**Graduated cylinder with spout, 1000 ml**

**Who needs it and why**
- Teaching, routine and works laboratories measure out up to a litre of liquid at the bench, read it by eye and pour it into beakers and flasks.
- We expect to sell 30,000 a year.

**Measuring**
- Reads 100 to 1000 ml in 10 ml divisions.
- Delivers the marked volume within ±10 ml at every mark, at 20 °C (the class B tolerance of ISO 4788).
- Neighbouring lines are at least 3 mm apart.
- The reader can tell, without an aid, that the eye is level with the liquid.

**Handling**
- Stands on a flat bench without rocking.
- Does not topple on a 15° slope, empty or full.
- At least 80 mm of free height above the top mark, so that it can be carried full.
- Pours in one narrow stream, with no run down the outside.
- Empty mass no more than 700 g.

**Size**
- No more than 500 mm high, for the storage shelf.
- No more than 130 mm across at any point.
- No mating standard applies to the mouth or the base.

**Environment**
- Holds water, ethanol, acetone, bleach and common dilute acids.
- Steam sterilised at 121 °C and dried at 200 °C, warmed and cooled slowly. Never put on a flame or hotplate.
- Washed with a brush and detergent. No crevice may hold sample.
- The scale stays legible through washing and solvent wipes.

---

**How wide, how tall**

The bore settles almost everything else. A narrow bore spreads the lines and reads finely, but makes the cylinder tall and easy to tip. A wide bore does the reverse. I try both ends of what the brief allows.

At 65 mm bore, 10 ml raises the level by 3.01 mm. That passes on paper, but tube bore varies. At 65.4 mm the step is 2.98 mm and the 3 mm target is lost.

At 57 mm bore the lines open to 3.9 mm, but a litre stands 392 mm high. With 80 mm of free height and about 19 mm of base, the cylinder is 491 mm tall. Its full centre of mass rises to about 204 mm, so a base that stands on a 56 mm radius tips at about 15.3°. That leaves 0.3° of margin. A foot of the full 130 mm would win back about 2°, but then height and width are both close to their limits.

I settle between them on stock tube, 66 mm outside with a 2.2 mm wall. The bore is 61.6 mm and its section 2,980 mm². Ten millilitres is 3.36 mm, and the top mark lies 336 mm above the floor. I make the whole cylinder 453 mm high.

**What it is made of**

The 200 °C oven and the acetone decide the material. Polypropylene melts near 165 °C, and the common clear plastics that stand steam either soften below 200 °C or are attacked by acetone. That leaves glass.

Soda-lime glass would hold the liquids. However, a restrained surface gains about 0.8 MPa for each kelvin of sudden temperature difference, against about 0.26 MPa in borosilicate glass 3.3 (E·α/(1−ν)). I choose the borosilicate.

Strength under the contents is no issue. A 336 mm column gives 3.3 kPa, and 0.0033 × 30.8 / 2.2 is 0.05 MPa of hoop stress, against the 7 MPa that EN 1595 allows this glass in tension. The wall is set by stock sizes and mass. A 3 mm wall on the same bore would add about 160 g and take the cylinder past 700 g.

**Keeping it upright**

A clip-on foot would leave a crevice, and in polypropylene it would melt in the oven, so the foot is glass too, and the same glass, so that both shrink alike after fusing.

It is a disc 116 mm across with a 7 mm brim, rising in a shallow cone to a neck 64 mm across and 16 mm above the bench. A solid foot would weigh about 109 g more and bring the glass alone to about 709 g, which misses the limit. It would also be some 19 mm thick in the middle against 7 mm at the brim, which is hard to anneal.

I therefore hollow it 11 mm deep, from 98 mm across at the mouth to 50 mm at the top, before the corners are rounded. Foot and barrel floor together are then about 8 mm thick in the middle. The hollow leaves one flat ring on the bench, about 102 to 112 mm across.

Mass: the tube is 441 mm² × 431.5 mm × 2.23 g/cm³ = 424 g, the closed end about 22 g and the foot about 153 g, so 600 g of glass. The centre of mass is about 171 mm up when empty and 181 mm when full. With the ring's outer edge at 55.9 mm radius, it tips at about 18° and 17°. The soft guard ring under the spout adds 46 g and lifts the two centres to about 189 and 188 mm, so that the finished cylinder tips at about 16.5°, empty or full.

**Getting ±10 ml out of drawn tube**

Drawn tube has a nearly even bore along its length, which a bottle blown in a mould doesn't. From tube to tube it varies. Even sorted to ±0.4 mm, the section changes by 2 × 0.4 / 61.6 = 1.3 %, or 13 ml in a litre. One fixed scale would miss the tolerance.

So each cylinder is dosed with water and given a scale of matching length. From the 100 ml to the 1000 ml line this is 302.4 mm nominally, and 298.6 to 306.4 mm over the sorted band. Nine screens cover it.

The scale must show what is delivered, not what is held. I allow 1.5 ml for the film left behind, so the doses are 100.15 and 1001.5 ml. Dosing after the joint is fused and annealed also removes any error from the floor's shape.

I consider grinding the lines. A groove 0.3 mm deep is a ready-made crack: at a toughness of 0.75 MPa√m it runs at about 22 MPa. Fired enamel leaves the wall whole and bears solvents, so I print.

There are 91 lines, 0.4 mm wide: ten rings at the hundreds, nine medium lines at the fifties and 72 short ones. The rings run 310° and pass directly behind the scale. When the eye is level, front and back of a ring merge into one line. The 50° gap at the back right is where the print starts and ends. I draw the lines 0.15 mm proud so that they show; the fired coat is about a fifth of that.

**The spout and the rim**

The spout sits 90° from the scale, so the scale still faces the user when pouring sideways. It leans out at 38° over the top 16 mm and narrows to a nose of 5 mm outside radius, which gathers the stream. The rim sinks about 3 mm towards the lip, so the lip is its lowest point. After rounding, the lip reaches about 9.5 mm beyond the barrel, well inside the foot's outline. All rim edges are rounded to 1 mm.

**Making and joining**

At 30,000 a year a press tool for the foot is justified. A hot gob is pressed upside down between an iron die and a plunger. That asks for 3° of draft on the edge and neck, a hollow that widens to its mouth, and rounded corners.

The barrel starts as cut tube on a glass lathe. Its end is drawn shut in the flame and flattened, which leaves a low swelling 20 mm across and 0.5 mm high. The inside corner has a 2.5 mm radius, a little over one wall. The rim is fire-polished, and one sector is softened and pushed out as the spout.

The foot's top is domed by 0.8 mm. The barrel's soft floor meets it in the middle first and drives the air outwards. Radii of 3 mm on the foot and 5 mm on the barrel carry the surface through the waist without a crease.

For the cylinder itself, nothing is bought in ready-made except the tube and the enamel. The order is:
1. Press and anneal the foot.
2. Close the tube, polish its rim and form the spout.
3. Heat both faces, push the barrel down onto the foot and melt the waist smooth.
4. Anneal the whole; check for strain and rocking.
5. Dose with water, mark both levels, print the nearest scale and fire it.
6. Slide the guard ring down over the rim, its notch passing the spout.

**Check against the brief**

- Range and divisions: met, 100 to 1000 ml in steps of 10.
- ±10 ml: to be tested. I estimate 8 ml at worst, and the largest share is bore taper within one tube.
- Line spacing: met, 3.32 mm at the widest bore.
- Eye level: met at the hundreds, where a ring's front and back merge. Between them the user judges by the nearest ring, up to 17 mm away, so this is to be tested.
- Free height: met, about 90 mm from top mark to lip at the tightest bore.
- 15° slope: met up to the 1000 ml mark with the guard ring on, about 16.5° nominal. With the thickest wall in the sorted band, the empty centre of mass lies at (640 × 175 + 46 × 426) / 686 = 192 mm, and the full one about as high, which leaves about 16.2°. Overfilled to the lip, with about 1.28 litres, the nominal cylinder's centre of mass rises to about 219 mm and it tips at about 14.3°. I have still to ask the buyer whether "full" can mean this; if so, the foot must grow to about 122 mm and the added mass be saved elsewhere.
- Rocking: to be tested on every piece, since a warped ring would rock.
- Pouring: to be tested. Pushing out the spout may also thin its wall below the 2.2 mm drawn.
- Mass: met, 600 + 46 = 646 g nominal with the guard ring, and about 640 + 46 = 686 g if the tightest bore comes from extra wall.
- Size: met, 453 mm high and 116 mm across.
- Heat: met by the glass, given slow warming and cooling; its strain point, about 515 °C, is far above the oven's 200 °C.
- Liquids: met for those listed; the glass is in the best class for water (ISO 719) and for acid (DIN 12116). Hydrofluoric acid and hot strong alkali would attack it.
- Crevices: met inside; floor and wall are one piece, and the fused joint lies outside the liquid. Missed outside, under the guard ring: a drip from the lip can creep between rubber and glass and stays there until the ring comes off, so it must come off for every wash. That doesn't cure the miss: the ring must be redrawn to trap nothing, unless the buyer, not yet asked, agrees to one that comes off.
- Scale wear: to be tested.
- 30,000 a year: not shown. Pressing suits it, but every cylinder needs lathe work and its own calibration, and the minutes for each must be worked out.

When empty it tips at only 6.3 N × 55.9 / 453 = 0.8 N sideways at the rim, and with no bumper a fall would probably break it and could cut the user. The heaviest glass leaves 700 − 640 = 60 g for a bumper. I fit a soft guard ring of about 46 g, 8 mm thick, with its top 430 mm above the bench. It is moulded in silicone rubber, with a bore 2 mm tighter than the barrel so that it grips. It is taken off for washing and heating, but silicone stands the 200 °C oven if someone forgets.

The ring is six-sided, 100 mm across the flats, so that a fallen cylinder doesn't roll. A notch in its bore lets it slide past the spout. The flat over the notch has solid rubber at both ends, and a cylinder lying on that side rests on foot and ring with its lip about 7 mm clear of the bench. The ring reaches further out than the lip but sits 20 mm below it, and pouring starts at over 60° of tilt, so the stream falls clear. Whether the ring saves the glass in a fall, and stays in place when wet, must be proved in tip-over tests before release.

Two weaknesses stay open. Turned upside down to drain, the foot's hollow holds up to about 49 ml of rinse water, which must be tipped off. If the buyer wants it to hold less, the hollow must be shallower and the glass lighter elsewhere. The fused base is roughly four times as thick as the 2.2 mm wall, and it governs the anneal, whose schedule must be worked out for that thickness before release.

design.py (build123d, millimetres) builds the pieces and their assembly, and ends with product, the parts list, where each made piece names the folder of its shop programs. Its other words: bodies: what moves as one, the first standing still; joins: how the copies of a body hold; order: each copy with the way it comes from, and how far; carries: the load of its use; yearly: how many are made in a year; spec: the ratings, loads, sizes and flows of such a product; tolerances: datums, sizes and fits that matter, by piece.

FILE: design.py
"""Graduated glass cylinder, 1000 ml, with spout and round foot."""
from math import cos, pi, radians, sin, tan

from build123d import *
from build123d.topology import SkipClean


GLASS = "borosilicate glass 3.3"
HEIGHT = 453

# Joint: barrel and foot are fused in a smooth waist
WAIST_D = 64
CROWN_H = 0.8  # the foot's domed top meets the soft floor in its middle first and drives the air out

# Foot
FOOT_D = 116
FOOT_H = 16
FOOT_DRAFT = 3
BRIM_T = 7
BRIM_R = 2
CONE_D = 100
NECK_H = 2.5
NECK_R = 3
HOLLOW_D = 98  # leaves an outer ring to stand on
HOLLOW_TOP_D = 50
HOLLOW_H = 11  # keeps the fused base about as thick as the brim
HOLLOW_BLEND = 10
DRAFT = tan(radians(FOOT_DRAFT))

# Barrel
TUBE_D = 66
WALL = 2.2  # the lightest stock tube of this diameter
BORE_TOL = 0.4  # tubes are sorted by bore, and the scale's length is matched to each
FLOOR_T = 3
FLOOR_R = 2.5
WAIST_H = 1.5
HEEL_H = 4
HEEL_R = 5
PIP_D = 20  # the swelling where the tube was drawn shut
PIP_TOP_D = 16
PIP_H = 0.5
RIM_R = 1
BORE = TUBE_D - 2 * WALL
BORE_R = BORE / 2
BARREL_R = TUBE_D / 2
BARREL_H = HEIGHT - FOOT_H
HEEL = [(WAIST_D / 2 - WAIST_H * DRAFT, WAIST_H), (BARREL_R, HEEL_H)]  # carries the neck's slope on across the seam

# Spout, toward -x
SPOUT_H = 16
SPOUT_LEAN = 38
SPOUT_VEE = 50
SPOUT_R = 5
SPOUT_BLEND = 8
LIP_OUT = 10
LIP_DROP = 3
LIP_RUN = 14

# Guard ring: soft, and taken off for washing and heating
GUARD_AF = 100  # six-sided, so that a fallen cylinder doesn't roll
GUARD_H = 8
GUARD_R = 6
GUARD_GRIP = 0.05  # bore under barrel, as drawn; the soft ring gives way by the rest
GUARD_AT = 422  # above the bench: clear of the top mark and just under the spout
NOTCH_R = 15  # lets the ring slide past the spout
NOTCH_X = -29

# Graduation, printed in enamel on the unbroken wall: volumes in ml, angles about the axis from +x
CAPACITY = 1000
RING_STEP = 100
DIVISION = 10
FILM = 1.5  # stays on the wall when the full cylinder is poured out (Ex)
MENISCUS = 1.4  # climbs the wall above the level that is read
MARK_W = 0.4
MARK_H = 0.15  # the fired enamel is a fifth as thick; drawn in relief so that the scale can be read
SCALE_AT = -90
SHORT_ARC = 58
MEDIUM_ARC = 100
RING_ARC = 310
RING_END = 10  # the rings are open from here on, at the back right

# Handling: weights, and the hand at half height
EMPTY_G = 646  # with the guard ring
EMPTY_N = round(EMPTY_G * 0.00981, 1)
WATER_N = round(CAPACITY * 0.00981, 1)
FULL_N = EMPTY_N + WATER_N
BY_HAND = {"grip": "Barrel-1", "at": [0, -BARREL_R, HEIGHT / 2], "source": "worked"}


def dose(ml):
    """The water that the cylinder holds when it delivers ml."""
    return ml * (1 + FILM / CAPACITY)


def level(ml):
    """Height of a mark above the seam, in a nominal tube. Each cylinder's scale is set by its own water levels."""
    corner = (1 - pi / 4) * FLOOR_R**2 * pi * BORE
    pip = pi / 4 * PIP_D * PIP_TOP_D * PIP_H
    return FLOOR_T + (1000 * (dose(ml) - MENISCUS) + corner + pip) / (pi * BORE_R**2)


def graduation():
    """Each mark's height, first angle and arc: a ring each 100 ml, a medium line each 50, a short line each 10."""
    for ml in range(RING_STEP, CAPACITY + 1, DIVISION):
        arc = {0: RING_ARC, RING_STEP / 2: MEDIUM_ARC}.get(ml % RING_STEP, SHORT_ARC)
        yield level(ml), RING_END - arc if arc == RING_ARC else SCALE_AT - arc / 2, arc


def make_foot():
    hollow = [(HOLLOW_TOP_D / 2, HOLLOW_H), (HOLLOW_D / 2, 0)]
    brim = [(FOOT_D / 2, 0), (FOOT_D / 2 - BRIM_T * DRAFT, BRIM_T), (CONE_D / 2, BRIM_T)]
    neck = [(WAIST_D / 2 + NECK_H * DRAFT, FOOT_H - NECK_H)]
    with BuildPart() as foot:
        with BuildSketch(Plane.XZ) as section:
            with BuildLine():
                crown = TangentArc((0, FOOT_H + CROWN_H), (WAIST_D / 2, FOOT_H), tangent=(1, 0))
                Polyline(crown @ 0, (0, HOLLOW_H), *hollow, *brim, *neck, crown @ 1)
            make_face()
            for corners, radius in (hollow, HOLLOW_BLEND), (brim, BRIM_R), (neck, NECK_R):
                fillet([section.vertices().sort_by_distance(corner)[0] for corner in corners], radius)
        revolve(axis=Axis.Z)
    return foot.part


def spouted_column(inset, base):
    """The barrel's outside (inset 0) or its room (inset WALL), from base to just past the rim."""
    lean, flare = radians(SPOUT_LEAN), radians(SPOUT_VEE / 2)
    across = Plane((-BARREL_R, 0, BARREL_H - SPOUT_H), x_dir=(cos(lean), 0, sin(lean)), z_dir=(-sin(lean), 0, cos(lean)))
    apex = SPOUT_R - (SPOUT_R - inset) / sin(flare)
    side = BORE_R * tan(flare)
    top = BARREL_H + WALL + inset
    with BuildPart() as column:
        with BuildSketch(across) as beak:
            Polygon((apex, 0), (apex + BORE_R, -side), (apex + BORE_R, side), align=None)
            fillet(beak.vertices().sort_by(Axis.X)[0], SPOUT_R - inset)
        extrude(amount=2 * SPOUT_H, both=True)
        split(bisect_by=Plane.XY.offset(top), keep=Keep.BOTTOM)
        with BuildSketch(Plane.XY.offset(base)):
            Circle(BARREL_R - inset)
        extrude(amount=top - base)
        fillet(column.edges(Select.NEW).filter_by_position(Axis.Z, base, BARREL_H), SPOUT_BLEND + inset)
        if inset:
            fillet(column.edges().sort_by(Axis.Z)[0], FLOOR_R)
    return column.part


def enamel_line(arc):
    """One mark, from +x round the barrel: a low ridge of enamel, with the hoop of wall that it lies on."""
    with BuildPart() as line:
        with BuildSketch(Plane.XZ):
            Polygon((BARREL_R, -MARK_W / 2), (BARREL_R + MARK_H, 0), (BARREL_R, MARK_W / 2), align=None)
        revolve(axis=Axis.Z, revolution_arc=arc)
        Cylinder(BARREL_R, MARK_W)
        Cylinder(BARREL_R - MARK_W, MARK_W, mode=Mode.SUBTRACT)
    return line.part


def make_barrel():
    base = FLOOR_T + FLOOR_R
    outside, room = spouted_column(0, base), spouted_column(WALL, FLOOR_T)
    lines = {arc: enamel_line(arc) for arc in (RING_ARC, MEDIUM_ARC, SHORT_ARC)}
    tip = -BARREL_R - LIP_OUT
    with BuildPart() as barrel:
        # Closed end, drawn in to the waist and bedded on the foot's crown
        with BuildSketch(Plane.XZ) as section:
            with BuildLine():
                crown = TangentArc((0, CROWN_H), (WAIST_D / 2, 0), tangent=(1, 0))
                Polyline(crown @ 1, *HEEL, (BARREL_R, base), (0, base), crown @ 0)
            make_face()
            fillet([section.vertices().sort_by_distance(corner)[0] for corner in HEEL], HEEL_R)
        revolve(axis=Axis.Z)
        add(outside)
        add(room, mode=Mode.SUBTRACT)

        # Swelling in the floor
        with Locations((0, 0, FLOOR_T + PIP_H / 2)):
            Cone(PIP_D / 2, PIP_TOP_D / 2, PIP_H)

        # Rim: level, sinking to the lip of the spout, and fire-polished round
        with BuildSketch(Plane.XZ):
            with BuildLine():
                rim = Line((BORE, BARREL_H), (tip + LIP_RUN, BARREL_H))
                lip = TangentArc(rim @ 1, (tip, BARREL_H - LIP_DROP), tangent=rim % 1)
                beyond = Line(lip @ 1, lip @ 1 + lip % 1 * BORE)
                Polyline(beyond @ 1, ((beyond @ 1).X, 2 * HEIGHT), (BORE, 2 * HEIGHT), rim @ 0)
            make_face()
        extrude(amount=BORE, both=True, mode=Mode.SUBTRACT)
        fillet(barrel.edges(Select.NEW), RIM_R)

        # Graduation; the wall keeps a face of its own from each mark to the next
        with SkipClean():
            add([Pos(Z=z) * Rot(Z=start) * lines[arc] for z, start, arc in graduation()], clean=False)
    return barrel.part


def make_guard():
    """The guard ring as it sits, stretched on the barrel; its bore is moulded 2 mm tighter."""
    corner = GUARD_AF / 2 / cos(pi / 6)
    with BuildPart() as guard:
        with BuildSketch() as section:
            Polygon(*[(corner * cos(radians(turn)), corner * sin(radians(turn))) for turn in range(30, 390, 60)], align=None)
            fillet(section.vertices(), GUARD_R)
            Circle(BARREL_R - GUARD_GRIP / 2, mode=Mode.SUBTRACT)
            with Locations((NOTCH_X, 0)):
                Circle(NOTCH_R, mode=Mode.SUBTRACT)
        extrude(amount=GUARD_H)
    return guard.part


if __name__ == "__main__":
    foot, barrel, guard = make_foot(), make_barrel(), make_guard()
    assembly = Compound(children=[
        Location((0, 0, 0)) * foot,  # Foot-1
        Location((0, 0, FOOT_H)) * barrel,  # Barrel-1
        Location((0, 0, GUARD_AT)) * guard,  # Guard-1
    ])

product = {
    "name": "Graduated cylinder 1000 ml with spout",
    "yearly": 30000,
    "pieces": {
        "Foot": {"folder": "foot", "material": GLASS, "finish": "clear"},
        "Barrel": {"folder": "barrel", "material": GLASS, "finish": "clear"},
        "Guard": {"folder": "guard", "material": "silicone rubber", "finish": "clear"},
    },
    "bodies": {"cylinder": ["Foot-1", "Barrel-1", "Guard-1"]},
    # Fused in the flame on the glass lathe; the two are then annealed as one, calibrated with water and printed
    # The guard ring grips the barrel by its own stretch
    "joins": [["Barrel-1", "Foot-1", "weld"], ["Guard-1", "Barrel-1", "press"]],
    "order": [{"put": ["Foot-1"]}, {"put": ["Barrel-1"], "from": [0, 0, 1], "travel": 30},
              {"put": ["Guard-1"], "from": [0, 0, 1], "travel": 40}],
    "carries": [{"on": ["Barrel-1"], "newtons": WATER_N}],  # a litre of water, which presses on floor and wall
    "tolerances": {"Barrel": {"datums": [[0, BORE_R, BARREL_H / 2], [BORE_R / 2, 0, FLOOR_T]],
                              "features": [{"at": [0, BORE_R, BARREL_H / 2], "size": [-BORE_TOL, BORE_TOL]}]}},
    "spec": {
        "size": [FOOT_D, FOOT_D, HEIGHT],
        "grams": EMPTY_G,
        "mates": [],  # mouth, spout and foot follow no mating standard
        "wetted": ["Barrel-1"],
        "meets": ["water", "ethanol", "acetone", "bleach", "autoclave"],
        "range_c": [0, 200],
        "acts": [
            {"act": "lift", "mate": "bench", **BY_HAND, "by": ["weight"],
             "curve": [[0, 0], [1, EMPTY_N], [100, EMPTY_N]]},
            {"act": "set down to fill and read", "mate": "bench", **BY_HAND, "by": ["weight"],
             "curve": [[0, -EMPTY_N], [99, -EMPTY_N], [100, 0]]},
            {"act": "carry full", "mate": "bench", **BY_HAND, "by": ["weight", "water"],
             "curve": [[0, 0], [1, FULL_N], [100, FULL_N]]},
            # The whole cylinder tilts in the hand, on no joint: degrees against N mm at the grip
            {"act": "pour and drain", "mate": "beaker", **BY_HAND, "by": ["weight", "water"],
             "curve": [[0, 0], [30, 310], [70, 570], [80, 720], [90, 240], [120, 210]]},
        ],
    },
}
